Our makers' club teaches mobile robotics in a hall that is always strewn with empty drink cans.
We want a small wheeled robot that steers itself, finds a can, grips it and brings it back, and that members can study and alter.

1. Quantity: one this year. Members will assemble and repair it with hand tools.
2. Load: one empty can at a time, standing on the floor, 66 mm across, 122 mm high, 15 g. It goes back to the robot's starting place over level floor.
3. Place: indoors and dry. Without a can, the robot must cross door strips up to 5 mm high.
4. Speed: at least 0.7 m/s, and a stop from full speed within 0.4 m.
5. Size: it must turn on the spot inside a 400 mm circle, can included, and stand no more than 250 mm high at rest. While it roams, nothing that grips may stick out in front.
6. Mass: no more than 4 kg, as children will carry it.
7. Obstacles: it must notice them ahead before touching. If it does touch, it must feel the contact anywhere across its full width, and tell left, right and middle apart.
8. People: it must notice a warm body from a viewpoint that can rise by at least 50 mm, and sense when something overhead blocks the rise. It should also respond to room light.
9. Power: 12 V, charged from the 12 V lead-acid charger that we own. One hour of roaming per charge.
10. Use: at least six behaviours, chosen without a computer, and short messages in plain text. Its memory must survive a change of the main battery.
11. Maker: a general engineering workshop with machining, welding, woodwork, sheet metal and 3D printing, and regular suppliers of castings, mouldings, gears, springs, electronics and finishes.

The designer's answer:

**What the brief turns into**

My estimate of the parts comes to 4.1 kg. Members will alter the robot, so the sums for the drive and the bumper take 4.6 kg.

- Pulling away at 1 m/s²: 4.6 N, plus rolling drag of 0.03 × 45 N = 1.4 N. That is 6 N × 63.5 mm / 2 = 0.19 N m a wheel.
- A 5 mm strip under both 127 mm wheels: they carry about 41 N, and the edge lies 25 mm ahead of the axle. 41 × 0.025 / 2 = 0.51 N m a wheel, briefly.
- The can needs almost no force. The difficulty is to hold it without crushing it.

**Turning inside 400 mm**

| Choice | Taken | Alternative, and why it loses |
|---|---|---|
| Steering | Two driven wheels and a tail caster | Four driven wheels with a 130 mm wheelbase scrub sideways: 0.8 × 45 N × 65 mm = 2.3 N m, or about 0.6 N m a side, twice a motor's rating |
| Reduction | 40:1 gearhead, then a spur stage | A wheel on the gearhead's shaft gets 0.3 × 38/81 = 0.14 N m, short of 0.19 |
| Can | Slides between two fingers | A lifting joint of about 60 g, 100 mm ahead of the axle, takes 1.6 mm of the 13 mm by which the weight lies behind it |
| Contact | One rocking plate | Two half plates leave a seam in the middle, where a chair leg can enter |

The fixed point for turning is the middle of the axle. The can's front lies 177 mm ahead of it and the trailing caster reaches 175.5 mm behind, but the bumper's corners reach furthest, so the circle is 2 × √(150² + 101²) = 362 mm.

**Wheels and drive**

The motor turns at 10,000 rpm. With 40 × 81/38 = 85.3:1, the wheel turns at 117 rpm, or 0.78 m/s. At 11 mN m an ampere and 70% efficiency, 0.45 A gives 0.3 N m and the 1.1 A limit gives 0.72 N m. The first covers pulling away, and the second covers the door strip.

The gears are module 0.7 at 41.65 mm centres. One laser-cut wall pilots both the gearhead and the outer bushing, so it sets the mesh. Peak tooth load is 0.72 / 0.0284 = 25 N; over the 5 mm shared face that is about 17 MPa in the acetal gear.

Each 6.31 mm axle runs in two bushings 61 mm apart. Half the wheel load, 20.7 N, acts 45.5 mm outside the outer bushing's middle: 0.94 N m, or 38 MPa. A six-sector disc on each motor gives 512 edges a wheel turn, 0.8 mm of travel each, for finding the way home.

**Keeping the tail down**

The battery stands behind the axle. I estimate the centre of mass at 13 mm behind it and 91 mm up, so the tail lifts at 9.81 × 13/91 = 1.4 m/s² of braking. The controller therefore ramps at 1 m/s². In a harder stop, an aluminium skid 91 mm ahead and 7 mm up meets the floor after 4.4 degrees, before the fingers can.

**Feeling a hit**

The 300 × 183 mm bumper hangs on two slotted eyes on the centre line. It can move back 2.2 mm or rock 1.05 degrees. Switches at four corners and two in the middle are wired as left, right and middle pairs. Aluminium plates stop the bumper before the levers bottom.

This stroke is not a buffer. At 0.25 m/s the energy is 0.14 J, which over 2.2 mm means 65 N; at full speed it is ten times that. The robot slows to 0.25 m/s wherever its two sonars see something. For an ankle that they miss, the bumper needs a soft foam face, open for the sonars and light beams; its thickness has to be worked out for full speed, and a gripped can leaves it only 13 mm.

**Gripper and lifting head**

One servo turns both fingers through a drive link and a cross link, and folds them outward by 90 degrees, under the front frame. Foam pads squeeze the can at about 5 kPa on 190 mm², or 0.95 N a side. At 62 mm from the pivots the pair needs 0.12 N m, against the servo's 0.15 rated.

A second servo lifts the heat sensors on a 46 mm parallelogram, which keeps their tilt constant. The head, about 80 g, needs 0.08 × 9.81 × 0.046 = 0.04 N m. It rises 60 mm. A hinged cap over a switch feels an obstacle that presses on it ahead of its hinge.

**Materials for a single robot**

For one robot no tooling pays, so most pieces start as flat sheet, bar or prints.

| Pieces | Material | Process and what it asks |
|---|---|---|
| Chassis, tail bracket, gripper plate, frame ends, stop plates, encoder brackets, hub discs, nut plates | Aluminium 5052-H32 | Laser, some folded; inside radius one thickness |
| Rails, corner and receiver posts, board angle, encoder standoffs | Aluminium 6061-T6 | Sawn from stock, drilled |
| Pinions, wheel spacers; wheel stubs | Aluminium 6061-T6; 7075-T6 | Turned; pinions hobbed |
| Axles | Steel 11SMnPb30 | Turned, ground, notch milled |
| Wheel gears, pivot blocks | Acetal | Hobbed; milled |
| Fingers, cranks, links | Brass C260 | Laser, some bent; fingers and their cranks solder to the finger hubs |
| Finger hubs, pivot eyes, bridge posts, arm bush | Brass C360 | Sawn or turned |
| Deck, bridge, bumper, strips, upright posts, laser plate, head arm | Acrylic | Laser; flat shapes, tabs and slots |
| Head carrier, cap, servo mount, sonar rings, shadow box | PETG | Printed; heat-set inserts for M3 threads |
| Axle spacer; tail pad and switch clamps | Pine; plywood | Sawn; routed or laser-cut |
| Pads and strips; frame spacers; encoder discs; springs | Foam; ABS; card; stainless 304 | Cut; turned; laser; coiled |
| Circuit boards | FR4 | Made to drawing |

Bought parts include the gearmotors, servos, wheels, caster, pillow blocks, battery, switches, sonars, heat sensors, display and fasteners.

**Power and leads**

A 12 V, 2.2 Ah lead-acid battery suits the club's charger, which plugs in ahead of the main switch. A 5 A fuse sits near the battery tab. Three C cells keep the memory alive through a lead of their own, since a core in the deck's 12 V lead would be unplugged whenever the deck comes off. It is about 340 mm long, and its slack hangs beside the cells in two loops. A wire twist, which is not modelled, gathers them clear of the floor and the caster, and is opened before the deck is laid aside. Power leads have different plugs, so they cannot be swapped. Leads rise through windows in the deck, and a loose loop follows the head.

**Building and opening it**

The axles go in through their loose blocks and line them up; the blocks are then bolted down with the tail. Motors, battery, posts, front frame, wheels and bumper follow. The deck is built aside and held by two thumb screws and two M3 screws. With these out and all leads but the memory's unplugged, it lifts off the battery and motors.

**Check against the brief**

1. One robot: met. Hand tools: met, if a vice and a soldering iron count, since some nuts and pins are pressed in and the fingers are soldered.
2. Can: grip met on paper. The return to the start is to be tested, since single-channel encoders cannot sense direction.
3. Door strips: to be tested. The sums allow them, with 0.51 of 0.72 N m and 2 mm left under the skid, less what the foam tyres sink, but a strip taken at speed may tip the nose down.
4. Speed: 0.78 m/s at the motor's 10,000 rpm, but a tenth less battery voltage leaves only 0.70, before the foam tyres sink. To be tested on a run-down battery; if it falls short, the spur stage's reduction must come down. Stop: 0.78² / 2 = 0.30 m at 1 m/s², to be tested.
5. Circle: met, 362 mm, or 2 × √(150² + 114²) = 377 mm with 13 mm of foam over the bumper's strip. Height: met, 218 mm. Fingers: met, folded behind the bumper's face.
6. Mass: missed, about 4.1 kg. Foam tyres, at some 80 g each against 280 g in solid rubber, save 0.4 kg. Aluminium saves another 0.12 kg over brass for the gripper plate and frame ends and zinc for the pillow blocks; none of that weight would hold the tail down. Where the last 0.1 kg can come off, and what the bumper's foam adds, has to be worked out, and whether the softer tyres keep the skid clear of a door strip has to be tested.
7. Sensing ahead: to be tested. Contact across the full width: met with the fingers folded. The wheels with their nuts span 295 mm and the bumper 300 mm; a 279 mm one would leave 8 mm a side uncovered. With a can it stays open: the can stands 79 mm ahead of the bumper and the fingers have no switch, so how a touch there is felt has to be worked out. Left, right and middle: wired separately, to be tested. A soft face for a hit at full speed: missed, until its thickness is worked out.
8. Rise: met, 60 mm. Heat sensors and overhead switch: fitted, to be tested. Light: a cell on each side, to be tested.
9. 12 V charging: the regulator board has a place for the socket, to be tested with the club's charger. One hour: about 1.5 Ah usable at some 1.3 A gives 1.2 h, to be tested.
10. Behaviours: eight small switches on a board choose them; the programs are to be written and tested. Text: met, two lines of 16 characters. Memory: met. To change the battery, the deck must come off, then the rear rail with its two posts, which hold the battery down (four screws), but the C cells' own lead stays plugged in. With the deck's left edge laid beside the left wheel, the lead runs under the rear rail, round its post and down behind the wheel, which takes 66 + 24 + 151 + 55 = 296 mm of its 340 mm.
11. Workshop: met, provided that it or a supplier has a laser that also cuts acrylic, plywood and card.

The main weak spots are the small braking margin, the thin bumper stroke and a can that can only slide on level floor.

The model that follows does not yet have the bumper's foam face, which must be made before the robot roams among people. The last 0.1 kg must come off before children carry it.

design.py (build123d, millimetres) builds the pieces and their assembly, and ends with product, the parts list, where each made piece names the folder of its shop programs. Part 1 of 4:

FILE: design.py
"""A two-wheeled can-collecting robot. It faces -y, its left is +x, and the wheel axle lies above the origin."""
from math import acos, atan, cos, degrees, hypot, pi, radians, sin, tan

from build123d import *


X, Y, Z = Vector(1, 0, 0), Vector(0, 1, 0), Vector(0, 0, 1)
SIDES = (-1, 1)  # right, left
ON_FACE = (Align.CENTER, Align.CENTER, Align.MIN)


def polar(radius, angle, about=(0, 0)):
    return about[0] + radius * cos(radians(angle)), about[1] + radius * sin(radians(angle))


# Stock and fasteners
ALU_T, BRASS_T, THIN_ACRYLIC, THICK_ACRYLIC, PCB_T = 1.5, 1.5, 3, 5, 1.6  # BRASS_T also serves the aluminium gripper plate and frame ends
ANGLE, ANGLE_T, PRINT_PLAY, PRESS_FIT = 12, 1.5, 0.3, 0.03
M2, M25, M3, M4 = 2, 2.5, 3, 4
FREE_M25, CLOSE_M3, FREE_M3, FREE_M4 = 2.9, 3.2, 3.4, 4.5
INSERT_D, INSERT_L, INSERT_HOLE, INSERT_HOLE_L = 4, 4, 3.94, 5.5  # brass heat-set insert, M3
PAN_HEAD = {2: (4, 1.6), 2.2: (4.2, 1.8), 2.5: (5, 2.1), 3: (5.6, 2.4), 4: (8, 3.1)}  # ISO 7045: across, high
NUT = {3: (5.5, 2.4), 4: (7, 3.2), 6: (10, 3.2)}  # across flats, high
LOCK_NUT_H, SUNK_HEAD = {3: 4, 4: 5}, 9  # ISO 10511; countersink for ISO 10642 M4
CLINCH = (4.2, 6.3, 1.5)  # M3: shank, body, height
PIN_D, PIN_HOLE, PIN_HEAD, PIN_THREAD = 4, 4.2, (6, 2), 4  # shoulder screws of the linkages
SHORT_SHOULDER, LONG_SHOULDER, ARM_SHOULDER = 2, 5, 12
WASHER, NYLON_WASHER = (0.5, 7, 3.2), (0.8, 9, 4.3)  # M3 and M4: thick, across, bore
HEX_POST, POST_THREAD = 6, 9

# Wheels and axles
WHEEL_D, TYRE_W, TRACK = 127, 40, 252
AXLE_Z = WHEEL_D / 2
AXLE_BORE, AXLE_D = 6.35, 6.31  # 1/4 inch bushings and collars
AXLE_FROM, AXLE_L, AXLE_NOSE = 9, 106, 1.5  # the nose picks up the collars as it goes in
AXLE_FLAT, AXLE_FLAT_L = 2.4, 4  # a notch, whose shoulders keep the stub's set screw
BLOCK_XS, BLOCK_BOLT_Y = (17.5, 78.5), 18  # two pillow blocks an axle
BLOCK_L, BLOCK_W, BLOCK_FOOT, BLOCK_RISE = 54, 15, 4, 8
BUSH_D, BUSH_L, BUSH_OFFSET = 9.5, 20, 2  # each bushing stands out on its outer side
BUSH_SLOT = (9.6, 10.6)  # wide, high: the wall that pilots the gearhead also pilots the outer bushing, and so sets the mesh
COLLAR_D, COLLAR_L, END_PLAY = 13, 10, 0.1
STUB_X, STUB_FLANGE_D, STUB_FLANGE_L, STUB_L, STUB_BORE_L = 91.5, 22, 6.5, 49.5, 24.5
AXLE_FLAT_AT = STUB_X + STUB_FLANGE_L / 2 - AXLE_FROM
STUB_D, STUB_PITCH, STUB_THREAD_L, STUB_HOLE = 9.525, 25.4 / 24, 11, 9.6  # 3/8-24 UNF
DRIVE_PIN_D, DRIVE_PIN_L, DRIVE_PIN_R, DRIVE_PIN_HOLE = 3, 22, 8, 3.1
WHEEL_SPACER_D, WHEEL_SPACER_L = 23, 5
HUB_D, HUB_W, HUB_FACE = 51, 17, 4
WHEEL_NUT = (14.3, 7.1, 15.9, 11.4)  # SAE J483 low crown: across flats, hexagon, height, depth
CHAMFER = 0.5

# Gears and gearmotors
MODULE, PINION_TEETH, GEAR_TEETH, PRESSURE_ANGLE, BACKLASH = 0.7, 38, 81, 20, 0.1  # spur stage behind each wheel
GEAR_W, PINION_W, PINION_HUB_D, PINION_HUB_L, PINION_X = 7, 5, 10, 6.5, 92.5
GEAR_CENTRES, MESH_ANGLE = MODULE * (PINION_TEETH + GEAR_TEETH) / 2, 12.5
GEARHEAD, GEARHEAD_L, GEARHEAD_RATIO = 37, 25, 40
OUTPUT_OFFSET, OUTPUT_D, OUTPUT_L, OUTPUT_FLAT, OUTPUT_BOSS = 11, 4, 15, 1.5, 8
MOTOR_D, MOTOR_L, MOTOR_OFFSET, MOTOR_SHAFT_D, MOTOR_SHAFT_L = 26, 32, 3, 3, 4
MOTOR_CAP_L, MOTOR_VENTS = 3, (6, 2.5, 5)  # the black brush cap; vents: how many, across, from the gearhead
CORNER_SCREW, FIRST_WHEEL_D, LAST_WHEEL_D = 14.5, 26, 13
PINION_Y, PINION_Z = polar(GEAR_CENTRES, 180 - MESH_ANGLE, (0, AXLE_Z))
GEARHEAD_Y, GEARHEAD_Z = PINION_Y + OUTPUT_OFFSET, PINION_Z + OUTPUT_OFFSET
MOTOR_Y, MOTOR_Z = GEARHEAD_Y + MOTOR_OFFSET, GEARHEAD_Z + MOTOR_OFFSET
MOTOR_SCREWS = [(GEARHEAD_Y + a * CORNER_SCREW, GEARHEAD_Z + b * CORNER_SCREW) for a, b in ((-1, 1), (1, 1), (1, -1))]
DISC_D, DISC_T, DISC_SECTORS, DISC_TRACK = 26, 0.5, 6, (5, 11)  # encoder
STANDOFF_L, STANDOFF_RISE, ENCODER_BRACKET = 42, 23, (9, 28)  # the sensor stands 1.5 off the disc

BOX_W, BOX_L, BOX_H, BOX_T, BOX_FRONT = 178, 127, 76, 1.2, -62
BOX_REAR, WALL_X = BOX_FRONT + BOX_L, BOX_W / 2 + BOX_T
BOX_FLANGE, BOX_FLANGE_FROM, BOX_LIP, BOX_LIP_X = 12, 3.5, 13, 77
SPACER_L, SPACER_FRONT, SPACER_REAR, SPACER_T = 174, -30, 29.5, 15  # pins the battery
FLOOR_Z = AXLE_Z - BLOCK_RISE - SPACER_T
BOX_Z = FLOOR_Z - BOX_T
BLOCK_BOLTS = [(s * x, y) for x in BLOCK_XS for s in SIDES for y in (-BLOCK_BOLT_Y, BLOCK_BOLT_Y)]
BATTERY, BATTERY_TABS = (177, 34, 60), [(55, -8), (55, 8)]  # 12 V 2.2 Ah case with Faston 187 tabs
BATTERY_Y, BATTERY_TOP = (SPACER_REAR + BOX_REAR - BOX_T) / 2, FLOOR_Z + BATTERY[2]
BATTERY_TAB, RECEPTACLE, RECEPTACLE_BORE = (0.8, 4.8, 6), (4, 7, 13), 2  # an insulated receptacle covers each tab
BATTERY_PAD, BATTERY_PAD_AT = (9, 9, 2), (82, 56.5)  # foam under each rear post, squeezed by a quarter
FUSE_HOLDER, FUSE_X = (22, 9, 14), 32  # in the plus lead, next to its tab

# Corner posts and deck rails
DECK_Z = 136
DECK_TOP = DECK_Z + THICK_ACRYLIC
POST, POST_R, FRONT_POST_L, REAR_POST_L = 12, 1.5, 64, 34  # square bar; the rear pair keeps the battery down
POST_X = BOX_W / 2 - POST / 2
FRONT_POST_Y, REAR_POST_Y = BOX_FRONT + BOX_T + POST / 2, BOX_REAR - BOX_T - POST / 2
RAIL_SCREW_Z, FRAME_SCREW_Z, WALL_SCREW_Z, FLANGE_SCREW_Z = 129, 111, 106.5, 79
FRONT_RAIL_L, REAR_RAIL_L, RAIL_HOLE, THUMB_X = 254, 234, 6.8, 105
FRONT_RAIL_Y, REAR_RAIL_Y = BOX_FRONT + BOX_T, BOX_REAR - BOX_T
THUMB_YS = (FRONT_RAIL_Y - RAIL_HOLE, REAR_RAIL_Y + RAIL_HOLE)
RECEIVER_X, RECEIVER, RECEIVER_POST_L, RECEIVER_AIM = 53, 13, 58, 45
RECEIVER_Z = DECK_Z - ANGLE_T - RECEIVER_POST_L

# Tail and caster
TAIL_W, TAIL_T, TAIL_FRONT, TAIL_REAR, TAIL_GAP, SHELF_Z, TAIL_LIP_Z = 76, 2.5, -30, 143, 0.5, 84, 99.5
PAD_T, PAD_FRONT, PAD_R = 15, 71, 3
CASTER_Z = SHELF_Z - TAIL_T - PAD_T
SWIVEL_Y, TRAIL, CASTER_D, CASTER_W, CASTER_HUB_D = 122, 25, 57, 19, 27
CASTER_TREAD = (-5, -2, 2, 5)  # grooves round the tyre
CASTER_PLATE, RACE_D, RACE_H, FORK_W, FORK_T = (54, 46), 36, 7, 24, 1.5
CASTER_BOLTS = [(21 * a, SWIVEL_Y + 11 * b) for a in SIDES for b in SIDES]
PACK, PACK_Y = (80, 61, 27.5), 103  # three C cells side by side
PACK_TOP = SHELF_Z + PACK[2]
FOAM, FOAM_X = (4, 44, 3), 28
BAND_W, BAND_T, BAND_YS, PACK_TIE_Y = 5, 1, (77, 94.5), 89.5
TIE_W, TIE_T, TIE_HEAD = 3, 1, 5

# Front frame
FRAME_L, FRAME_GAP, FRAME_SPACER_D = 254, 13, 9.5
FRAME_Y, UPPER_RAIL_Z, LOWER_RAIL_Z = BOX_FRONT - FRAME_GAP, 116, 39
LOWER_SCREW_X, LOWER_SCREW_Z = 59.5, 46.5
END_FROM, END_BAR, END_ARM, END_GAP = 79, (115, 122), 10, 0.2
END_TOP_SCREW, END_FOOT_SCREW = (107, 109.5), (118.5, 44)
CORNER_PAD, CORNER_PAD_R, TIE_ZS = (12, 15), 4, (60, 77, 96)
CORNER_PAD_L = UPPER_RAIL_Z - LOWER_RAIL_Z - 2 * ANGLE_T
SWITCH, SWITCH_X, SWITCH_Y, LEVER_REACH = (20, 10, 6.4), 103, -85, 10.4  # subminiature microswitch with a humped lever
LEAF, LEVER_ROOT, LEVER_HUMP = (3.6, 0.3, 3), -8.5, 8  # wide, thick, sunk into the case
LUG, LUG_XS, LUG_HOLE = (0.5, 3.3, 2.8), (-8, 0, 8), 4.5  # solder lugs; the lower rail has a hole behind each for its sleeved lead
STOP_PLATE_W, STOP_PLATE_T, STOP_CHEEK, STOP_SHOULDER, STOP_PLAY = 35, 1, 4.4, (1.2, 1.5), 0.15  # frames each switch, and takes the blow for it
RAIL_MIDDLE_HOLES, RAIL_MIDDLE_HOLE = (-13, 0, 13), (6.5, 3)  # from the heel, across
CLAMP, CLAMP_PITCH, CLAMP_Y = (36, 8.6, 3), 28, -83.5
PIVOT_BLOCK, PIVOT_WINDOW, PIVOT_WINDOW_R, PIVOT_Y, PIVOT_PIN_D = (52, 12, 14), (14, 8.2), 2.5, -83, 3
PIVOT_LAND, PIVOT_RELIEF = 3, (15, 9)  # the eye bears on a short land at the window's front, so that it can tilt 3 degrees
PIVOT_SLEEVE = 5.5  # two sleeves carry the lower block clear of the switch beneath it
PIVOT_ZS = (LOWER_RAIL_Z + ANGLE_T + STOP_PLATE_T + PIVOT_SLEEVE + PIVOT_BLOCK[2] / 2, UPPER_RAIL_Z + PIVOT_BLOCK[2] / 2)
EYE_D, EYE_L, EYE_STUD_L, EYE_RELIEF, EYE_SLOT_W, EYE_TRAVEL = 8, 15.5, 8.2, 1.2, 3.1, 2.6

# Bumper
BUMPER_W, BUMPER_H, BUMPER_Z, BUMPER_Y, BUMPER_RADII = 300, 183, 34, -95, (16, 28)  # wider than the wheels with their nuts
BUMPER_FACE, BUMPER_PIVOT_HOLE = BUMPER_Y - THIN_ACRYLIC, 4.2
BUMPER_PUSH = 2.2  # to the stop plates
BUMPER_ROCK = round(degrees(atan(BUMPER_PUSH / (SWITCH_X + STOP_PLATE_W / 2))), 2)
RETURN_SPRING, RETURN_FREE = (10, 0.6, PIVOT_Y - PIVOT_BLOCK[1] / 2 - BUMPER_Y), 9.5  # 2 N round each eye: across, wire, fitted
STRIP_W, STRIP_SCREW_XS, STRIP_GAP = 10, (-117.5, 0, 117.5), 24  # the strip stops short of each sonar
SONAR_X, SONAR_Z, SONAR_AIM, SONAR_FACE_Y, SONAR_WINDOW = 44, 149, 7.5, -97.5, 40
SONAR_D, SONAR_L, SONAR_FLANGE, SONAR_FLANGE_AT = 38.5, 11, (43, 1.5), 6  # 600-series electrostatic transducer
RING_D, RING_L, RING_EAR_D = 47, 10, 7.6
RING_EARS = [polar(25, a) for a in (90, 210, 330)]
SHADOW_BOX, SHADOW_Z, SHADOW_SCREW_X, SHADOW_WALL = (80, 31, 17), 81, 35.5, 2
SHADOW_CELL, SHADOW_CELL_X, EMITTER_X, EMITTER_DROP = (22, 25), 12, 10, 7

# Standard servo, about its shaft on the underside of its lugs
SERVO, SERVO_NOSE, SERVO_UNDER, SERVO_LUG, SERVO_LUG_T = (40.5, 20, 36.5), 10, 26.5, 7, 2.5
SERVO_MID = SERVO[0] / 2 - SERVO_NOSE
SERVO_HOLE_XS, SERVO_HOLE_YS = (SERVO_MID - 24, SERVO_MID + 24), (-5, 5)
SERVO_HOLES = [(x, y) for x in SERVO_HOLE_XS for y in SERVO_HOLE_YS]
SERVO_PLAY, SERVO_SEAMS, SERVO_RIB = 0.4, (-21, -2), (1.2, 3)  # the case is in three shells; a rib braces each lug
HORN_D, HORN_T, HORN_FACE, HORN_SCREW_R, HORN_SCREW_HOLE, HORN_CENTRE_HOLE = 21, 2, 16.5, 7, 2.4, 6

# Gripper
CAN_D, CAN_H, CAN_Y = 66, 122, -144  # 12 oz drink can
GRIP_Z = LOWER_RAIL_Z - BRASS_T
GRIP_SERVO = (-66, -45.5)
GRIP_PLATE_X, GRIP_PLATE_Y, GRIP_WING = (-85, 49), (-87.2, -75), (-26, -32)
GRIP_FLANGE_X, GRIP_FLANGE_H, GRIP_ACCESS = -47, 17, 6.4
SKID_W, SKID_Y, SKID_FOOT, SKID_CLEAR = 14, -91, 10, 7  # a tongue of the plate meets the floor before the fingers can, and clears a 6 mm edge
SKID_ROOT, SKID_TAPER = 36, (4, 14)  # its root spans both screws; it narrows between these depths, to pass the cross link
NUT_PLATE = (6.5, 17, 4)  # one for each pair of the servo's screws, which stand too near its case for a spanner
FINGER_X, FINGER_Y, FINGER_Z, FINGER_SWING = 43.3, -82, 26, 90
# Closed this far beyond touching the can, the pins' play is taken up and each foam pad is squeezed by a third:
# 5 kPa on 190 mm2 is 1 N a side, and 0.1 N m at the servo.
FINGER_SQUEEZE = 3.5
FINGER_L, FINGER_FLARE, FLARE_ANGLE, FINGER_ARM_W, PADDLE_W, PADDLE_FROM, PADDLE_R = 72, 20, 62, 7, 14, 49, 5
FINGER_HUB, FINGER_HUB_L, FINGER_PIVOT_D, FINGER_PIVOT_L, FINGER_PIVOT_THREAD = 8, 16, 5, 18, 7
FINGER_PAD = (16, 14, 5)  # soft polyurethane foam
CRANK_W, DRIVE_CRANK, DRIVE_CRANK_ANGLE, CROSS_CRANK, CROSS_ANGLES = 10, 15, 250, 15, (134, 226)
LINK_W, LINK_EYE = 4, 8
CRANK_Z = GRIP_Z - FINGER_PIVOT_L + END_PLAY
SERVO_CRANK_Z = GRIP_Z - HORN_FACE - BRASS_T
LINK_Z = SERVO_CRANK_Z - 0.2 - BRASS_T
SERVO_PIN = polar(DRIVE_CRANK, DRIVE_CRANK_ANGLE, GRIP_SERVO)
DRIVE_PIN = polar(DRIVE_CRANK, DRIVE_CRANK_ANGLE, (-FINGER_X, FINGER_Y))
CROSS_PINS = [polar(CROSS_CRANK, a, (s * FINGER_X, FINGER_Y)) for s, a in zip(SIDES, CROSS_ANGLES)]
DRIVE_LINK_L = hypot(DRIVE_PIN[0] - SERVO_PIN[0], DRIVE_PIN[1] - SERVO_PIN[1])
CROSS_LINK_L = hypot(CROSS_PINS[1][0] - CROSS_PINS[0][0], CROSS_PINS[1][1] - CROSS_PINS[0][1])

DECK_W, DECK_FRONT, DECK_R, DECK_CORNER = 254, -76.5, 140, 3
DECK_WINDOWS, DECK_WINDOW, DECK_WINDOW_R = [(78, -26), (78, 30), (-77, -8)], (14, 26), 5  # cable ways
DECK_VENT, DECK_VENT_AT = (100, 40), (0, 15)  # under the controller: it lets air at the motor bridges, and saves weight high up
BRIDGE, BRIDGE_X, BRIDGE_Y, BRIDGE_POST_L = (203, 19), 92, 9, 67
BRIDGE_Z = DECK_TOP + BRIDGE_POST_L
TOGGLE_AT, TOGGLE_BUSH, TOGGLE_BUSH_L = (-72, -53), 6, 8.9
BEEPER_AT, BEEPER = (-118, -39), (18, 22)
RADIO_AT, RADIO = (113, -41), (25, 17, 23)
LASER_Y, LASER_Z, LASER_POST, LASER_PLATE, LASER = -58, 182, (28, 59), (26, 32, 6), (9, 14)
LASER_SCREWS, SPRING, SPRING_FREE = [(-8.5, 10), (8.5, 10), (0, -10.5)], (5, 0.5, 7), 10  # spring: across, wire, fitted
TAB_W, TAB_PLAY = 16, 0.4
RANGER_X, RANGER_Y, RANGER_Z, RANGER, RANGER_POST = 49, -53, 179.5, (56, 45), (58, 61)
RANGER_T, RANGER_HOLES, RANGER_TAB_X = 4, [(-23.5, 0), (8, 0)], 16

# Boards: size, middle, underside and screw holes
SPACER_D, SPACER_BORE, TINY_SPACER, LOW_SPACER = 6, 3.2, 3, 8
STANDOFF_AF, MID_SPACER, TALL_SPACER = 5.5, 14, 25
BOARD_HOLE, BOARD_R = 3.2, 1.5
LCD, LCD_AT, LCD_BEZEL, LCD_GLASS = (80, 36), (-23, -28.5), (71, 25, 7), (62, 15)  # 16 x 2 character module
LCD_SCREWS = [(LCD_AT[0] + 37.5 * a, LCD_AT[1] + 15.5 * b) for a in SIDES for b in SIDES]
LCD_PIN_1, LCD_PIN_HOLE = 5.5, 1  # its pins lie in line with the front screws, pin 1 this far from the left one
STACK_SCREWS, CORNER_BOARD_SCREW = [(61 * s, y) for s in SIDES for y in (-2, 39)], (61, -43)
CONTROLLER, CONTROLLER_AT, CONTROLLER_Z = (132, 92), (0, -2), DECK_TOP + LOW_SPACER
EXPANSION, EXPANSION_AT, EXPANSION_Z = (132, 51), (0, 18.5), CONTROLLER_Z + PCB_T + MID_SPACER
LCD_Z, EDGE_BOARD_Z = CONTROLLER_Z + PCB_T + TALL_SPACER, DECK_TOP + MID_SPACER
LIGHT_BOARD, LIGHT_AT, LIGHT_HOLE = (13, 28), (116, -3), (0, -9)
SWITCH_BOARD, SWITCH_BOARD_AT, SWITCH_BOARD_HOLES = (38, 29), (-89, -34.5), [(-14.5, 0), (14.5, 0)]
MODE_SWITCH, MODE_SWITCH_X, LIGHT_CELL, LIGHT_CELL_Y = (9.9, 22, 5.5), -3, (5, 2), 8  # the cell: across, high
HEAD_BOARD, HEAD_BOARD_X, HEAD_BOARD_Y, HEAD_BOARD_Z = (50, 24), -86, 73, 153.5
HEAD_BOARD_HOLES = [(-18, -6.5), (18, -6.5)]
BOARD_ANGLE, BOARD_ANGLE_L, BOARD_ANGLE_Y, BOARD_ANGLE_HOLES = 10, 60, 71, [(-6, -26), (-6, 26)]
REGULATOR, REGULATOR_Y, REGULATOR_Z = (60, 56), 103, PACK_TOP + FOAM[2]
PLUG_PEG = (3, 2.16)  # Micro-Fit 3.0 side-entry socket: its peg's hole, and how far that lies before its middle
ENCODER_BOARD, ENCODER_HOLE = (17, 30), (0, 10.5)
HEADER_PITCH, RIBBON_PITCH, RIBBON_WAYS, RIBBON_Z, RIBBON_PLUG_PITCH = 2.54, 1.27, 9, 152, 2
STRIP_WAYS, SOCKET_H, POST_SQUARE, POST_ENTRY = 14, 8.5, 0.64, 6  # 2.54 mm socket strips, and the stacking headers that reach down into them
LCD_PINS_AT = (LCD_SCREWS[2][0] - LCD_PIN_1 - (STRIP_WAYS - 1) * HEADER_PITCH / 2, LCD_SCREWS[2][1])
LINK_AT = (0, 40)
from_middle = lambda point, middle: (point[0] - middle[0], point[1] - middle[1])
SOCKETS = {  # the middle of each socket, from its board's middle
    "controller": {"power": (47, -34), "beeper": (28, -33), "right motor": (28, -24), "left motor": (39, -24),
                   "right encoder": (30, -15), "left encoder": (44, -15), "download": (-42, 36.5), "memory": (60, 22),
                   "display": from_middle(LCD_PINS_AT, CONTROLLER_AT), "link": from_middle(LINK_AT, CONTROLLER_AT)},
    "expansion": {"switches": (-40, -20), "right light": (-18, -20), "right receiver": (-5, -20), "laser": (7, -20), "emitters": (18, -20),
                  "left receiver": (30, -20), "bumper": (45, -20), "left light": (60, -7), "radio": (60, 6), "gripper servo": (46, -8),
                  "supply": (48, 15), "lift servo": (34, 14), "head": (-44, 15), "right sonar": (-61, 0), "left sonar": (31, 21.5), "link": from_middle(LINK_AT, EXPANSION_AT)},
    "regulator": {"switch": (-22, -21), "12 V": (-9.5, -18), "5 V": (4.5, -21), "battery": (20, -21.5), "charger": (-20.5, 8)},
    "switch": {"out": (6.5, 0)}, "head": {"out": (-13, 6), "sensors": (13, 6)}, "light": {"out": (0, 0)}, "encoder": {"out": (0, -10.5)},
}

# Head: a parallelogram lifts it level
LIFT_Y, LIFT_Z, LIFT_SERVO_X, LIFT_ARM, LIFT_REST, LIFT_RANGE = 66, 181, -6, 46, -22, 90
LEVEL_OFFSET, ARM_RADII, ARM_T = (14.5, -17), (10, 5.5), 4
ARM_BUSH, ARM_BUSH_FLANGE, ARM_BUSH_EDGE = (6, 10.4), (9, 1.5), 0.3  # across, long: a long bush in the arm keeps the head from leaning sideways
ARM_PIN = polar(LIFT_ARM, LIFT_REST, (LIFT_Y, LIFT_Z))
LEVEL_ROOT = (LIFT_Y + LEVEL_OFFSET[0], LIFT_Z + LEVEL_OFFSET[1])
LEVEL_PIN = polar(LIFT_ARM, LIFT_REST, LEVEL_ROOT)
ARM_X, LEVEL_X, LEG_T = LIFT_SERVO_X - HORN_FACE, -16, 7
MOUNT_X, MOUNT_Y, MOUNT_BASE, MOUNT_POST_R = (LEVEL_X, 20), (47, 85), 2.4, 4.2
MOUNT_SCREWS = [(8, 51), (8, 81)]
HEAD_Y, HEAD_Z, HEAD_LEAN = 118.5, 177.5, 10
HEAD_W, HEAD_BACK, HEAD_HEIGHT, SPINE_W, SPINE_FRONT = 80, (2, 9), (-2, 29), 15, -25.5
PIR_X, PIR_D, PIR_Y, PIR_LENS_H, PIR_CAPS, PIR_SCREWS = 24, 32, -9, 24, (2, 4), [(-8, 12), (8, 12)]
CAP_W, CAP_Y, CAP_Z, CAP_T, CAP_BULGE, CAP_R = 96, (-33, 13), 33, 2.5, 4, 30
CAP_HINGE, CAP_LUG, CAP_TIP = (5.5, 24), (9, 4.4), 4.5
CAP_STOP_Y = (-24.5, -21.5)  # a pad under the brim lands on the carrier with the switch's lever 1.9 in
CAP_STOP_Z = CAP_HINGE[1] + (HEAD_HEIGHT[1] - CAP_HINGE[1] + (CAP_HINGE[0] - CAP_STOP_Y[0]) * sin(radians(CAP_TIP))) / cos(radians(CAP_TIP))
LENS_FACETS, LENS_FACET_STEP = 13, 12
CAP_SWITCH_Y, KEEPER_X, KEEPER_L, KEEPER_PILOT = -10, 2.3, 6.5, 1.8  # two screws keep the switch down on its ledges
CAP_PRELOAD = 0.6  # how far the cap at rest presses its switch's lever in
CAP_SWITCH_Z = CAP_Z + CAP_PRELOAD - LEVER_REACH
KEEPER_Z, CAP_LEAD_Z, PIR_THREAD = CAP_SWITCH_Z + 2, CAP_SWITCH_Z - 7, 7.5


def place(point, z_dir=Z, x_dir=None):
    """A place at the point, with the piece's z along z_dir."""
    return Plane(origin=point, z_dir=z_dir, x_dir=x_dir or (Y if abs(z_dir.X) > 0.9 else X)).location


HEAD = Pos(0, HEAD_Y, HEAD_Z) * Rot(-HEAD_LEAN, 0, 0)


def on_head(x, y, z):
    """A point of the head in the robot's frame."""
    return (HEAD * Pos(x, y, z)).position


def in_head(point):
    """A (y, z) of the robot in the head's frame."""
    local = (HEAD.inverse() * Pos(0, *point)).position
    return local.Y, local.Z


# ---------------------------------------------------------------- features

def block(xs, ys, zs, mode=Mode.ADD):
    """A box between the given limits."""
    with Locations((min(xs), min(ys), min(zs))):
        Box(abs(xs[1] - xs[0]), abs(ys[1] - ys[0]), abs(zs[1] - zs[0]), align=Align.MIN, mode=mode)


def boss(d, z0, z1, at=(0, 0), mode=Mode.ADD):
    with Locations((*at, min(z0, z1))):
        Cylinder(d / 2, abs(z1 - z0), align=ON_FACE, mode=mode)


def holes(points, d, plane=Plane.XY, depth=None):
    """Holes square to the plane: through all, or to a depth from it."""
    with Locations(plane):
        with Locations(*points):
            Hole(d / 2, depth)


def about(size):
    return -size / 2, size / 2


def plate(size, thickness, radius):
    """A rounded rectangle on z = 0."""
    with BuildSketch() as outline:
        RectangleRounded(*size[:2], radius)
    extrude(outline.sketch, thickness)


def hexagon(across_flats, z0, z1):
    with BuildSketch(Plane.XY.offset(z0)) as outline:
        RegularPolygon(across_flats / 2, 6, major_radius=False)
    extrude(outline.sketch, z1 - z0)


def turned(points):
    """A solid of revolution about z through (radius, z) points."""
    with BuildSketch(Plane.XZ) as half:
        Polygon(*points, align=None)
    revolve(half.sketch, Axis.Z)


def folded(plane, middle, thickness):
    """The section of a sheet along its middle line, bent to an inside radius of one thickness."""
    with BuildSketch(plane) as section:
        with BuildLine():
            FilletPolyline(*middle, radius=1.5 * thickness)
        trace(line_width=thickness)
    return section.sketch


def lever(a, ra, b, rb, plane=Plane.XY):
    """Two circles and the tangents between them."""
    span = Vector(b) - Vector(a)
    lean = degrees(acos((ra - rb) / span.length))
    left, right = (span.normalized().rotate(Axis.Z, s * lean) for s in (1, -1))
    with BuildSketch(plane) as outline:
        with BuildLine():
            ThreePointArc(Vector(a) + left * ra, Vector(a) - span.normalized() * ra, Vector(a) + right * ra)
            Line(Vector(a) + right * ra, Vector(b) + right * rb)
            ThreePointArc(Vector(b) + right * rb, Vector(b) + span.normalized() * rb, Vector(b) + left * rb)
            Line(Vector(b) + left * rb, Vector(a) + left * ra)
        make_face()
    return outline.sketch


def toothed(teeth):
    """An involute spur gear's outline, with a tooth on +x."""
    pitch = MODULE * teeth / 2
    base, root, tip = pitch * cos(radians(PRESSURE_ANGLE)), pitch - 1.25 * MODULE, pitch + MODULE
    involute = lambda r: tan(acos(min(base / r, 1))) - acos(min(base / r, 1))
    half = lambda r: degrees((pi * MODULE / 2 - BACKLASH) / (2 * pitch) + involute(pitch) - involute(r))
    step, edges = 360 / teeth, []
    for middle in (k * step for k in range(teeth)):
        rise, fall = ([polar(r, middle + s * half(r)) for r in (root, pitch, tip)] for s in SIDES)
        edges += [Edge.make_three_point_arc(*rise), Edge.make_line(rise[2], fall[2]), Edge.make_three_point_arc(*fall[::-1]),
                  Edge.make_line(fall[0], polar(root, middle + step - half(root)))]
    return Face(Wire(edges))


def strap(corners, width, thickness):
    """A band drawn tight round convex corners."""
    with BuildSketch() as loop:
        inside = Polygon(*corners, align=None)
        offset(amount=thickness)
        add(inside, mode=Mode.SUBTRACT)
    extrude(loop.sketch, width / 2, both=True)


# ---------------------------------------------------------------- standard parts

def cross_recess(d, top):
    with Locations((0, 0, top)), PolarLocations(0, 2, angular_range=180):
        Box(0.9 * d, 0.2 * d, 0.6 * d, mode=Mode.SUBTRACT)


def make_screw(d, length):
    head, high = PAN_HEAD[d]
    with BuildPart() as screw:
        turned([(0, -length), (0.38 * d, -length), (d / 2, 0.12 * d - length), (d / 2, 0), (head / 2, 0), (head / 2, 0.45 * high), (0.29 * head, high), (0, high)])
        cross_recess(d, high)
    return screw.part


def make_sunk_screw(d, length):
    r = SUNK_HEAD / 2 - 0.02
    with BuildPart() as screw:
        turned([(0, -length), (0.38 * d, -length), (d / 2, 0.12 * d - length), (d / 2, d / 2 - r), (r, 0), (0, 0)])
    return screw.part


def make_set_screw(d, length):
    with BuildPart() as screw:
        turned([(0, -length), (0.38 * d, -length), (d / 2, 0.12 * d - length), (d / 2, 0), (0, 0)])
    return screw.part


def make_shoulder_screw(d, shoulder, thread, head):
    """Origin on the face that the shoulder seats on; the M3 thread points to -z."""
    with BuildPart() as screw:
        boss(M3, -thread, 0)
        boss(d - 0.04, 0, shoulder)
        boss(head[0], shoulder, shoulder + head[1])
        chamfer(screw.edges().sort_by(Axis.Z)[-1], CHAMFER)
        block(about(head[0]), about(0.8), (shoulder + head[1] / 2, shoulder + head[1]), Mode.SUBTRACT)
    return screw.part


def make_nut(d):
    with BuildPart() as nut:
        hexagon(NUT[d][0], 0, NUT[d][1])
        Hole(d / 2)
    return nut.part


def make_lock_nut(d):
    (flats, high), height = NUT[d], LOCK_NUT_H[d]
    with BuildPart() as nut:
        turned([(0, high), (0.47 * flats, high), (0.47 * flats, height - 0.5), (0.4 * flats, height), (0, height)])
        hexagon(flats, 0, high)
        Hole(d / 2)
    return nut.part


def make_dome_nut(d, flats, hex_h, height, depth):
    dome = 0.47 * flats
    with BuildPart() as nut:
        with BuildSketch(Plane.XZ):
            with BuildLine():
                Polyline((0, height), (0, hex_h), (dome, hex_h), (dome, height - dome * 0.8))
                RadiusArc((dome, height - dome * 0.8), (0, height), -1.03 * dome)
            make_face()
        revolve(axis=Axis.Z)
        hexagon(flats, 0, hex_h)
        Hole(d / 2, depth)
    return nut.part


def make_clinch_nut():
    shank, body, high = CLINCH
    with BuildPart() as nut:
        boss(shank, -0.9, 0)
        boss(body, 0, high)
        Hole(M3 / 2)
    return nut.part


def make_insert():
    with BuildPart() as insert:
        boss(INSERT_D, -INSERT_L, 0)
        Hole(M3 / 2)
    return insert.part


def make_thumb_screw():
    with BuildPart() as screw:
        turned([(0, -10), (M3 / 2, -10), (M3 / 2, 0), (6, 0), (6.5, 5), (8, 6), (8, 11), (7, 12), (0, 12)])
        with Locations((0, 0, 6)), PolarLocations(8.3, 16):
            Cylinder(0.8, 6, align=ON_FACE, mode=Mode.SUBTRACT)
    return screw.part


def make_dowel(d, length):
    with BuildPart() as pin:
        boss(d, 0, length)
        chamfer(pin.edges().filter_by(GeomType.CIRCLE), 0.1 * d)
    return pin.part


def make_spacer(length, d=SPACER_D, bore=SPACER_BORE):
    with BuildPart() as spacer:
        boss(d, 0, length)
        Hole(bore / 2)
    return spacer.part


# ---------------------------------------------------------------- chassis and tail

def chassis_holes():
    """(point, diameter) in the floor (x, y), an end wall (y, z), and the front and rear folds (x, z); z from the underside."""
    low = lambda points, d: [((a, z - BOX_Z), d) for a, z in points]
    floor = [(point, FREE_M4) for point in BLOCK_BOLTS]
    wall = low([(PINION_Y, PINION_Z)], OUTPUT_BOSS + 0.1)
    wall += low(MOTOR_SCREWS + [(y, WALL_SCREW_Z) for y in (FRONT_POST_Y, REAR_POST_Y)], FREE_M3)
    rear = low([(s * POST_X, FRAME_SCREW_Z) for s in SIDES], FREE_M3)
    front = rear + low([(s * POST_X, FLANGE_SCREW_Z) for s in SIDES], FREE_M3) + low([(s * LOWER_SCREW_X, LOWER_SCREW_Z) for s in SIDES], CLINCH[0])
    return floor, wall, front, rear


def servo_window(play, lug=0):
    """Limits in x and y of an opening for the gripper servo's case, and for the nut plates over its lugs."""
    x, y = GRIP_SERVO
    return (x - SERVO_NOSE - lug - play, x - SERVO_NOSE + SERVO[0] + lug + play), (y - SERVO[1] / 2 - play, y + SERVO[1] / 2 + play)


def make_chassis():
    mid, bend = BOX_T / 2, 2 * BOX_T
    side, front, rear = WALL_X - mid, BOX_FRONT + mid, BOX_REAR - mid
    floor_holes, wall_holes, front_holes, rear_holes = chassis_holes()
    with BuildPart() as chassis:
        extrude(folded(Plane.XZ.offset(-BOX_FRONT - bend), [(-side, BOX_H), (-side, mid), (side, mid), (side, BOX_H)], BOX_T), BOX_L - 2 * bend, dir=Y)
        extrude(folded(Plane.YZ, [(front, BOX_LIP), (front, mid), (rear, mid), (rear, BOX_LIP)], BOX_T), BOX_LIP_X, both=True)
        for s in SIDES:
            edge = s * (WALL_X - BOX_FLANGE)
            extrude(folded(Plane.XY.offset(BOX_FLANGE_FROM), [(edge, front), (s * side, front), (s * side, rear), (edge, rear)], BOX_T), BOX_H - BOX_FLANGE_FROM, dir=Z)
        block(*servo_window(2 * SERVO_PLAY, SERVO_LUG), (0, BOX_T), Mode.SUBTRACT)
        for point, d in floor_holes:
            holes([point], d, depth=BOX_T)
        for point, d in wall_holes:
            holes([point], d, Plane.YZ)
        with BuildSketch(Plane.YZ):
            with Locations((0, AXLE_Z - BOX_Z)):
                SlotOverall(BUSH_SLOT[1], BUSH_SLOT[0], rotation=90)
        extrude(amount=WALL_X, both=True, mode=Mode.SUBTRACT)
        for y, some in ((front, front_holes), (rear, rear_holes)):
            for point, d in some:
                holes([point], d, Plane.XZ.offset(-y), BOX_T)
    return chassis.part


def make_wooden_spacer():
    with BuildPart() as spacer:
        block(about(SPACER_L), (SPACER_FRONT, SPACER_REAR), (0, SPACER_T))
        holes(BLOCK_BOLTS, FREE_M4)
    return spacer.part


def make_battery():
    with BuildPart() as battery:
        Box(*BATTERY, align=ON_FACE)
        fillet(battery.edges(), 2)
        with Locations(*[(x, y, BATTERY[2]) for x, y in BATTERY_TABS]):
            Box(*BATTERY_TAB, align=ON_FACE)
    return battery.part


def make_receptacle():
    """An insulated Faston 187 receptacle, standing over its tab."""
    with BuildPart() as sleeve:
        plate(RECEPTACLE, RECEPTACLE[2], 1.2)
        Box(*BATTERY_TAB, align=ON_FACE, mode=Mode.SUBTRACT)
        Hole(RECEPTACLE_BORE / 2)
    return sleeve.part


def make_fuse_holder():
    length, width, height = FUSE_HOLDER
    with BuildPart() as holder:
        plate(FUSE_HOLDER, height / 2, 2)
        plate((length - 6, width - 2), height, 1.5)
    return holder.part


def make_battery_pad():
    with BuildPart() as pad:
        plate(BATTERY_PAD, BATTERY_PAD[2], 1)
    return pad.part


def post_holes(length):
    """Depths under a corner post's top of its tapped holes along y, and of the one along x."""
    return [DECK_Z - z for z in (RAIL_SCREW_Z, FRAME_SCREW_Z, FLANGE_SCREW_Z) if DECK_Z - z < length], DECK_Z - WALL_SCREW_Z


def corner_post(length):
    along_y, along_x = post_holes(length)
    with BuildPart() as post:
        plate((POST, POST), -length, POST_R)
        holes([(0, -depth) for depth in along_y], M3, Plane.XZ)
        holes([(0, -along_x)], M3, Plane.YZ)
    return post.part


def make_front_post():
    return corner_post(FRONT_POST_L)


def make_rear_post():
    return corner_post(REAR_POST_L)


def rail_holes(name):
    """(x, distance from the heel, diameter) in a rail's level leg and in its upright leg."""
    both = lambda x, off, d: [(s * x, off, d) for s in SIDES]
    clamps = [hole for x in (CLAMP_PITCH / 2, SWITCH_X - CLAMP_PITCH / 2, SWITCH_X + CLAMP_PITCH / 2) for hole in both(x, FRAME_Y - CLAMP_Y, FREE_M3)]
    thumbs, posts = both(THUMB_X, RAIL_HOLE, CLINCH[0]), both(POST_X, DECK_Z - RAIL_SCREW_Z, FREE_M3)
    middle = [(x, *RAIL_MIDDLE_HOLE) for x in RAIL_MIDDLE_HOLES]
    lugs = [(x + lug, ANGLE_T + SWITCH[2] / 2, LUG_HOLE) for x in (-SWITCH_X, 0, SWITCH_X) for lug in LUG_XS]
    return {
        "front": (thumbs + both(RECEIVER_X, RAIL_HOLE, FREE_M3), posts),
        "rear": (thumbs, posts),
        "upper": (clamps, both(POST_X, UPPER_RAIL_Z - FRAME_SCREW_Z, FREE_M3) + both(END_TOP_SCREW[0], UPPER_RAIL_Z - END_TOP_SCREW[1], FREE_M3) + middle),
        "lower": (clamps + both(FINGER_X, FRAME_Y - FINGER_Y, FREE_M3),
                  both(LOWER_SCREW_X, LOWER_SCREW_Z - LOWER_RAIL_Z, FREE_M3) + both(END_FOOT_SCREW[0], END_FOOT_SCREW[1] - LOWER_RAIL_Z, FREE_M3) + lugs),
    }[name]


def angle_rail(length, level, upright, size=ANGLE):
    """An aluminium angle along x, with its heel on the axis, the level leg along +y and the upright one along +z."""
    with BuildPart() as rail:
        with BuildSketch(Plane.YZ):
            Polygon((0, 0), (size, 0), (size, ANGLE_T), (ANGLE_T, ANGLE_T), (ANGLE_T, size), (0, size), align=None)
        extrude(amount=length / 2, both=True)
        for plane, some in ((Plane.XY, level), (Plane.XZ, upright)):
            for x, off, d in some:
                holes([(x, off)], d, plane)
    return rail.part


def make_front_rail():
    return angle_rail(FRONT_RAIL_L, *rail_holes("front"))


def make_rear_rail():
    return angle_rail(REAR_RAIL_L, *rail_holes("rear"))


def make_upper_rail():
    return angle_rail(FRAME_L, *rail_holes("upper"))


def make_lower_rail():
    return angle_rail(FRAME_L, *rail_holes("lower"))


def hex_post(length, ends):
    with BuildPart() as post:
        hexagon(HEX_POST, 0, length)
        for z in ends:
            holes([(0, 0)], M3, Plane.XY.offset(z), POST_THREAD)
    return post.part


def make_receiver_post():
    return hex_post(RECEIVER_POST_L, [RECEIVER_POST_L])


def make_receiver():
    """A 40 kHz infrared receiver in its can, hanging from z = 0 and looking along -y."""
    with BuildPart() as can:
        block(about(RECEIVER), about(RECEIVER), (-RECEIVER, 0))
        block(about(6), (-RECEIVER / 2, 2 - RECEIVER / 2), (-10, -4), Mode.SUBTRACT)
    return can.part


def make_post_tie():
    """Round a receiver's post, where it holds the lead."""
    with BuildPart() as tie:
        strap([polar(HEX_POST / 2 / cos(radians(30)), a) for a in range(0, 360, 60)], TIE_W, TIE_T)
        block((HEX_POST / 2 + 0.7, HEX_POST / 2 + 4), about(TIE_W + 1), about(TIE_W + 1))
    return tie.part


def tail_line():
    """The tail bracket's middle line, (y, z) from its underside."""
    mid, under = TAIL_T / 2, BOX_Z - TAIL_T
    riser, shelf = BOX_REAR + TAIL_GAP + mid, SHELF_Z - mid - under
    return [(TAIL_FRONT, mid), (riser, mid), (riser, shelf), (TAIL_REAR - mid, shelf), (TAIL_REAR - mid, TAIL_LIP_Z - under)]


def make_tail_bracket():
    with BuildPart() as bracket:
        extrude(folded(Plane.YZ, tail_line(), TAIL_T), TAIL_W / 2, both=True)
        holes(BLOCK_BOLTS[:4], FREE_M4)
        with Locations(*[(*at, SHELF_Z - BOX_Z + TAIL_T) for at in CASTER_BOLTS]):
            CounterSinkHole(FREE_M4 / 2, SUNK_HEAD / 2, 2 * TAIL_T, 90)
    return bracket.part


def make_tail_pad():
    """Origin on the swivel axis."""
    with BuildPart() as pad:
        with BuildSketch():
            with Locations((0, (PAD_FRONT + TAIL_REAR) / 2 - SWIVEL_Y)):
                RectangleRounded(TAIL_W, TAIL_REAR - PAD_FRONT, PAD_R)
        extrude(amount=PAD_T)
        holes([(x, y - SWIVEL_Y) for x, y in CASTER_BOLTS], FREE_M4)
    return pad.part


def make_caster_plate():
    with BuildPart() as top:
        plate(CASTER_PLATE, -FORK_T, 5)
        turned([(0, -FORK_T), (RACE_D / 2 - 3, -FORK_T), (RACE_D / 2, -4), (RACE_D / 2, 0.1 - RACE_H), (4, 0.1 - RACE_H),
                (4, -0.1 - RACE_H - FORK_T), (6, -0.1 - RACE_H - FORK_T), (6, -1.1 - RACE_H - FORK_T), (0, -1.1 - RACE_H - FORK_T)])
        holes([(x, y - SWIVEL_Y) for x, y in CASTER_BOLTS], FREE_M4)
    return top.part


def make_caster_fork():
    top, axle = -RACE_H, (TRAIL, CASTER_D / 2 - CASTER_Z)
    with BuildPart() as fork:
        with BuildSketch(Plane.YZ):
            Polygon((-17, top), (-17, top - 4), polar(6, 232, axle), polar(6, 20, axle), (15, top), align=None)
            with Locations(axle):
                Circle(6)
        extrude(amount=FORK_W / 2, both=True)
        block(about(FORK_W - 2 * FORK_T), (-20, 40), (-CASTER_Z, top - FORK_T), Mode.SUBTRACT)
        block(about(FORK_W - 2 * FORK_T), (9, 40), (-CASTER_Z, top), Mode.SUBTRACT)
        holes([(0, 0)], 8.1)
        holes([axle], M4 + 0.1, Plane.YZ)
    return fork.part


def tyre(d, width, bore, tread=()):
    with BuildPart() as ring:
        Torus((d - width) / 2, width / 2)
        for z in tread:
            with Locations((0, 0, z)):
                Torus((d - width) / 2 + (width ** 2 / 4 - z ** 2) ** 0.5, 0.4, mode=Mode.SUBTRACT)
        Hole(bore / 2)
    return ring.part


def make_caster_tyre():
    return tyre(CASTER_D, CASTER_W, CASTER_HUB_D, CASTER_TREAD)


def make_caster_hub():
    with BuildPart() as hub:
        Cylinder(CASTER_HUB_D / 2, CASTER_W - 3)
        for s in SIDES:
            boss(CASTER_HUB_D - 4, s * 2, s * CASTER_W, mode=Mode.SUBTRACT)
        with PolarLocations(CASTER_HUB_D / 4, 6):
            Box(CASTER_HUB_D / 2 - 2, 1.4, CASTER_W - 4)
        Cylinder(4.5, FORK_W - 2 * FORK_T - 0.4)
        Hole((M4 + 0.1) / 2)
    return hub.part


def make_backup_pack():
    with BuildPart() as pack:
        plate(PACK, PACK[2], 1.5)
    return pack.part


def make_foam_strip():
    with BuildPart() as strip:
        plate(FOAM, FOAM[2], 0.5)
    return strip.part


def around(right_half):
    """A closed outline from the corners of its +x half, bottom first."""
    return right_half + [(-x, z) for x, z in reversed(right_half)]


def tail_corners(over_board):
    corners = [(TAIL_W / 2, CASTER_Z), (PACK[0] / 2, SHELF_Z), (PACK[0] / 2, PACK_TOP)] + [(REGULATOR[0] / 2, REGULATOR_Z + PCB_T)] * over_board
    return around([(x, z - SHELF_Z) for x, z in corners])


def tail_band(over_board):
    with BuildPart() as band:
        strap(tail_corners(over_board), BAND_W, BAND_T)
    return band.part


def make_front_band():
    return tail_band(False)


def make_rear_band():
    return tail_band(True)


def make_pack_tie():
    with BuildPart() as tie:
        strap(tail_corners(True), TIE_W, TIE_T)
        block((-PACK[0] / 2 - 4, -PACK[0] / 2 - TIE_T / 2), (PACK[2] - 2 - TIE_HEAD, PACK[2] - 2), about(TIE_W + 1))
    return tie.part


# ---------------------------------------------------------------- drive

def make_pillow_block():
    """Origin under its foot; the bore runs along x."""
    with BuildPart() as housing:
        with BuildSketch():
            SlotOverall(BLOCK_L, BLOCK_W, rotation=90)
        extrude(amount=BLOCK_FOOT)
        with BuildSketch(Plane.YZ):
            Rectangle(BLOCK_W, BLOCK_RISE, align=(Align.CENTER, Align.MIN))
            with Locations((0, BLOCK_RISE)):
                Circle(BLOCK_W / 2)
        extrude(amount=BLOCK_W / 2, both=True)
        holes([(0, BLOCK_RISE)], BUSH_D, Plane.YZ)
        holes([(0, s * BLOCK_BOLT_Y) for s in SIDES], FREE_M4)
    return housing.part


def make_bushing():
    with BuildPart() as bush:
        Cylinder(BUSH_D / 2, BUSH_L)
        Hole(AXLE_BORE / 2)
        chamfer(bush.edges().filter_by(GeomType.CIRCLE), 0.3)
    return bush.part


def make_collar():
    with BuildPart() as collar:
        Cylinder(COLLAR_D / 2, COLLAR_L)
        Hole(AXLE_BORE / 2)
        chamfer(collar.edges().filter_by(GeomType.CIRCLE), 0.3)
        holes([(0, 0)], M4, Plane.YZ.offset(COLLAR_D / 2), COLLAR_D / 2)
    return collar.part


def make_axle():
    with BuildPart() as axle:
        boss(AXLE_D, 0, AXLE_L)
        chamfer(axle.edges().sort_by(Axis.Z)[0], AXLE_NOSE)
        chamfer(axle.edges().sort_by(Axis.Z)[-1], CHAMFER)
        block(about(AXLE_D), (AXLE_FLAT, AXLE_D), [AXLE_FLAT_AT + z for z in about(AXLE_FLAT_L)], Mode.SUBTRACT)
    return axle.part


def make_wheel_stub():
    flange, shank = STUB_FLANGE_D / 2, STUB_D / 2
    with BuildPart() as stub:
        turned([(0, 0), (flange - CHAMFER, 0), (flange, CHAMFER), (flange, STUB_FLANGE_L - CHAMFER), (flange - CHAMFER, STUB_FLANGE_L),
                (shank, STUB_FLANGE_L), (shank, STUB_L - 1), (shank - 1, STUB_L), (0, STUB_L)])
        turned_bore = [(0, 0), (AXLE_BORE / 2 + CHAMFER, 0), (AXLE_BORE / 2, CHAMFER), (AXLE_BORE / 2, STUB_BORE_L), (0, STUB_BORE_L)]
        with BuildSketch(Plane.XZ):
            Polygon(*turned_bore, align=None)
        revolve(axis=Axis.Z, mode=Mode.SUBTRACT)
        holes([(0, STUB_FLANGE_L / 2)], M3, Plane.XZ.offset(-flange), flange)
        holes([(-DRIVE_PIN_R, 0)], DRIVE_PIN_D - PRESS_FIT)
    return stub.part


def lead_ins(part, d):
    """Chamfers both mouths of the bore on the z axis."""
    chamfer(part.edges().filter_by(GeomType.CIRCLE).filter_by(lambda e: abs(e.radius - d / 2) < 0.01 and e.is_closed), CHAMFER)


def make_wheel_gear():
    with BuildPart() as gear:
        extrude(toothed(GEAR_TEETH), GEAR_W, dir=Z)
        Hole(STUB_HOLE / 2)
        lead_ins(gear, STUB_HOLE)
        holes([(-DRIVE_PIN_R, 0)], DRIVE_PIN_HOLE)
    return gear.part

def make_pinion():
    with BuildPart() as pinion:
        extrude(Pos(0, 0, PINION_HUB_L) * toothed(PINION_TEETH), PINION_W, dir=Z)
        boss(PINION_HUB_D, 0, PINION_HUB_L)
        Hole(OUTPUT_D / 2)
        lead_ins(pinion, OUTPUT_D)
        holes([(0, PINION_HUB_L / 2)], M3, Plane.XZ.offset(-PINION_HUB_D / 2), PINION_HUB_D / 2)
    return pinion.part


def make_wheel_spacer():
    with BuildPart() as spacer:
        boss(WHEEL_SPACER_D, 0, WHEEL_SPACER_L)
        Hole(STUB_HOLE / 2)
        lead_ins(spacer, STUB_HOLE)
        holes([(-DRIVE_PIN_R, 0)], DRIVE_PIN_HOLE)
    return spacer.part


def make_tyre():
    return tyre(WHEEL_D, TYRE_W, HUB_D)


def make_wheel_hub():
    inner = STUB_X + STUB_FLANGE_L + GEAR_W + WHEEL_SPACER_L - TRACK / 2
    with BuildPart() as hub:
        boss(HUB_D, -HUB_W / 2, HUB_FACE)
        boss(WHEEL_SPACER_D, inner, 0)
        Hole(STUB_HOLE / 2)
        holes([(-DRIVE_PIN_R, 0)], DRIVE_PIN_HOLE, Plane.XY.offset(inner), 5)
    return hub.part


def make_hub_disc():
    with BuildPart() as disc:
        boss(HUB_D - 0.4, 0, ALU_T)
        Hole((STUB_HOLE + 0.2) / 2)
    return disc.part


GEARHEAD_HOLES = [(a * CORNER_SCREW, b * CORNER_SCREW) for a, b in ((1, -1), (-1, -1), (-1, 1))]
MOTOR_END = -GEARHEAD_L - MOTOR_L


def make_gearmotor():
    """Origin in the middle of the gearhead's mounting face; the output points to +z."""
    motor, output = (-MOTOR_OFFSET, -MOTOR_OFFSET), (OUTPUT_OFFSET, OUTPUT_OFFSET)
    with BuildPart() as case:
        plate((GEARHEAD, GEARHEAD), -GEARHEAD_L, 3)
        boss(MOTOR_D, MOTOR_END + MOTOR_CAP_L, -GEARHEAD_L, motor)
        boss(OUTPUT_BOSS, 0, BOX_T, output)
        boss(OUTPUT_D + 0.04, -GEARHEAD_L + 3, BOX_T, output, Mode.SUBTRACT)
        boss(MOTOR_SHAFT_D + 0.04, MOTOR_END, -GEARHEAD_L + 10, motor, Mode.SUBTRACT)
        boss(MOTOR_D - 5.6, MOTOR_END + 4, -GEARHEAD_L - 2, motor, Mode.SUBTRACT)
        boss(FIRST_WHEEL_D + 2, -GEARHEAD_L + 4, -8, motor, Mode.SUBTRACT)
        boss(LAST_WHEEL_D + 1, -GEARHEAD_L + 4, -8, output, Mode.SUBTRACT)
        holes(GEARHEAD_HOLES, M3, depth=7)
        holes(GEARHEAD_HOLES, M25, Plane.XY.offset(-GEARHEAD_L), 6)
        count, across, behind = MOTOR_VENTS
        with Locations((*motor, -GEARHEAD_L - behind)), PolarLocations(MOTOR_D / 2, count, 15):
            Cylinder(across / 2, 3, rotation=(0, 90, 0), mode=Mode.SUBTRACT)
    return case.part


def make_motor_cap():
    with BuildPart() as cap:
        boss(MOTOR_D, MOTOR_END, MOTOR_END + MOTOR_CAP_L)
        holes([(0, 0)], MOTOR_SHAFT_D + 0.04, Plane.XY.offset(MOTOR_END))
    return cap.part


def make_motor_rotor():
    with BuildPart() as rotor:
        boss(MOTOR_SHAFT_D, MOTOR_END - MOTOR_SHAFT_L, -GEARHEAD_L + 9)
        boss(MOTOR_D - 6.4, MOTOR_END + 4.1, -GEARHEAD_L - 2.1)
        boss(FIRST_WHEEL_D, -GEARHEAD_L + 4.5, -GEARHEAD_L + 9)
    return rotor.part


def make_gearhead_output():
    with BuildPart() as shaft:
        boss(OUTPUT_D - 0.02, -GEARHEAD_L + 3.1, OUTPUT_L)
        boss(LAST_WHEEL_D, -GEARHEAD_L + 4.1, -8.1)
        block(about(OUTPUT_D), (OUTPUT_FLAT, OUTPUT_D), (3, OUTPUT_L), Mode.SUBTRACT)
    return shaft.part


def disc_windows():
    """The dark sectors are cut out: through them the sensor sees the motor's matt black cap."""
    inner, outer, wide = *DISC_TRACK, 360 / DISC_SECTORS
    with BuildSketch() as window:
        with BuildLine():
            CenterArc((0, 0), outer, 0, wide)
            CenterArc((0, 0), inner, 0, wide)
            for angle in (0, wide):
                Line(polar(inner, angle), polar(outer, angle))
        make_face()
    return window.sketch


def make_encoder_disc():
    window = disc_windows()
    with BuildPart() as disc:
        with BuildSketch():
            Circle(DISC_D / 2)
            with PolarLocations(0, DISC_SECTORS // 2):
                add(window, mode=Mode.SUBTRACT)
        extrude(amount=DISC_T)
        Hole((MOTOR_SHAFT_D + 0.1) / 2)
    return disc.part


def make_encoder_bracket():
    """Origin on the gearhead's centre line; x runs to the robot's rear."""
    low, high = ENCODER_BRACKET
    with BuildPart() as bracket:
        with BuildSketch():
            with Locations((0, (low + high) / 2)):
                RectangleRounded(GEARHEAD + 1, high - low, 3)
            with Locations((MOTOR_OFFSET, MOTOR_OFFSET)):
                Circle(MOTOR_D / 2 + 0.3, mode=Mode.SUBTRACT)
        extrude(amount=ALU_T)
        holes([(s * CORNER_SCREW, CORNER_SCREW) for s in SIDES], FREE_M25)
        holes([(MOTOR_OFFSET, STANDOFF_RISE)], FREE_M3)
    return bracket.part


def make_encoder_standoff():
    return hex_post(STANDOFF_L, [0, STANDOFF_L])


def make_standoff(length):
    with BuildPart() as standoff:
        hexagon(STANDOFF_AF, 0, length)
        for z in (0, length):
            holes([(0, 0)], M3, Plane.XY.offset(z), POST_THREAD)
    return standoff.part


# ---------------------------------------------------------------- front frame and bumper

def make_frame_spacer():
    return make_spacer(FRAME_GAP, FRAME_SPACER_D, FREE_M3)


def make_frame_end():
    """A corner brace, drawn in the frame's x and its height over the lower rail."""
    top, foot = UPPER_RAIL_Z - LOWER_RAIL_Z - ANGLE_T - END_GAP, ANGLE_T + END_GAP
    inner, outer = (x - END_BAR[1] for x in END_BAR)
    local = lambda x, z: (x - END_BAR[1], z - LOWER_RAIL_Z)
    with BuildPart() as brace:
        with BuildSketch() as outline:
            Polygon((inner, foot), (outer, foot), (outer, top), (END_FROM - END_BAR[1], top), (END_FROM - END_BAR[1], top - END_ARM), (inner, top - END_ARM), align=None)
            fillet(outline.vertices(), 1)
        extrude(amount=BRASS_T)
        holes([local(POST_X, FRAME_SCREW_Z), local(*END_TOP_SCREW), local(*END_FOOT_SCREW)], FREE_M3)
    return brace.part


def make_corner_pad():
    with BuildPart() as pad:
        plate(CORNER_PAD, CORNER_PAD_L, CORNER_PAD_R)
    return pad.part


def make_corner_tie():
    """Round a corner pad and the brace beside its rear edge; origin on the pad's axis."""
    half_w, half_d = CORNER_PAD[0] / 2, CORNER_PAD[1] / 2
    brace = -half_w - (END_BAR[1] - END_BAR[0])
    with BuildPart() as tie:
        with BuildSketch() as loop:
            RectangleRounded(*CORNER_PAD, CORNER_PAD_R)
            nose = (CORNER_PAD_R - half_w, CORNER_PAD_R - half_d)
            Polygon((brace, half_d), (brace, half_d - BRASS_T), polar(CORNER_PAD_R, 216, nose), (0, 0), (0, half_d), align=None)
            inside = loop.sketch
            offset(amount=TIE_T)
            add(inside, mode=Mode.SUBTRACT)
        extrude(amount=TIE_W / 2, both=True)
        block((brace - 4, brace - TIE_T / 2), (half_d - TIE_HEAD, half_d), about(TIE_HEAD))
    return tie.part


def make_microswitch():
    """About its middle, with the button toward -y."""
    depth = SWITCH[1]
    with BuildPart() as body:
        Box(*SWITCH)
        holes([(s * 4.75, 2) for s in SIDES], 2.4)
        block((-3, -1), (-depth / 2 - 1.4, -depth / 2), about(2.8))
        block((LEVER_ROOT, LEVER_ROOT + LEAF[1]), (-depth / 2, LEAF[2] - depth / 2), about(LEAF[0]), Mode.SUBTRACT)
        with Locations(*[(x, (depth + LUG[1]) / 2) for x in LUG_XS]):
            Box(*LUG)
    return body.part


def make_switch_lever():
    wide, leaf, sunk = LEAF
    x, face = LEVER_ROOT + leaf / 2, -SWITCH[1] / 2
    hump = [(LEVER_HUMP - 2, 2 - LEVER_REACH), (LEVER_HUMP, -LEVER_REACH), (LEVER_HUMP + 1.5, 1.5 - LEVER_REACH)]
    with BuildPart() as arm:
        extrude(folded(Plane.XY, [(x, face + sunk), (x, face - 1), *hump], leaf), wide / 2, both=True)
    return arm.part


def make_switch_clamp():
    with BuildPart() as clamp:
        plate(CLAMP, CLAMP[2], 1.5)
        holes([(s * CLAMP_PITCH / 2, 0) for s in SIDES], FREE_M3)
    return clamp.part
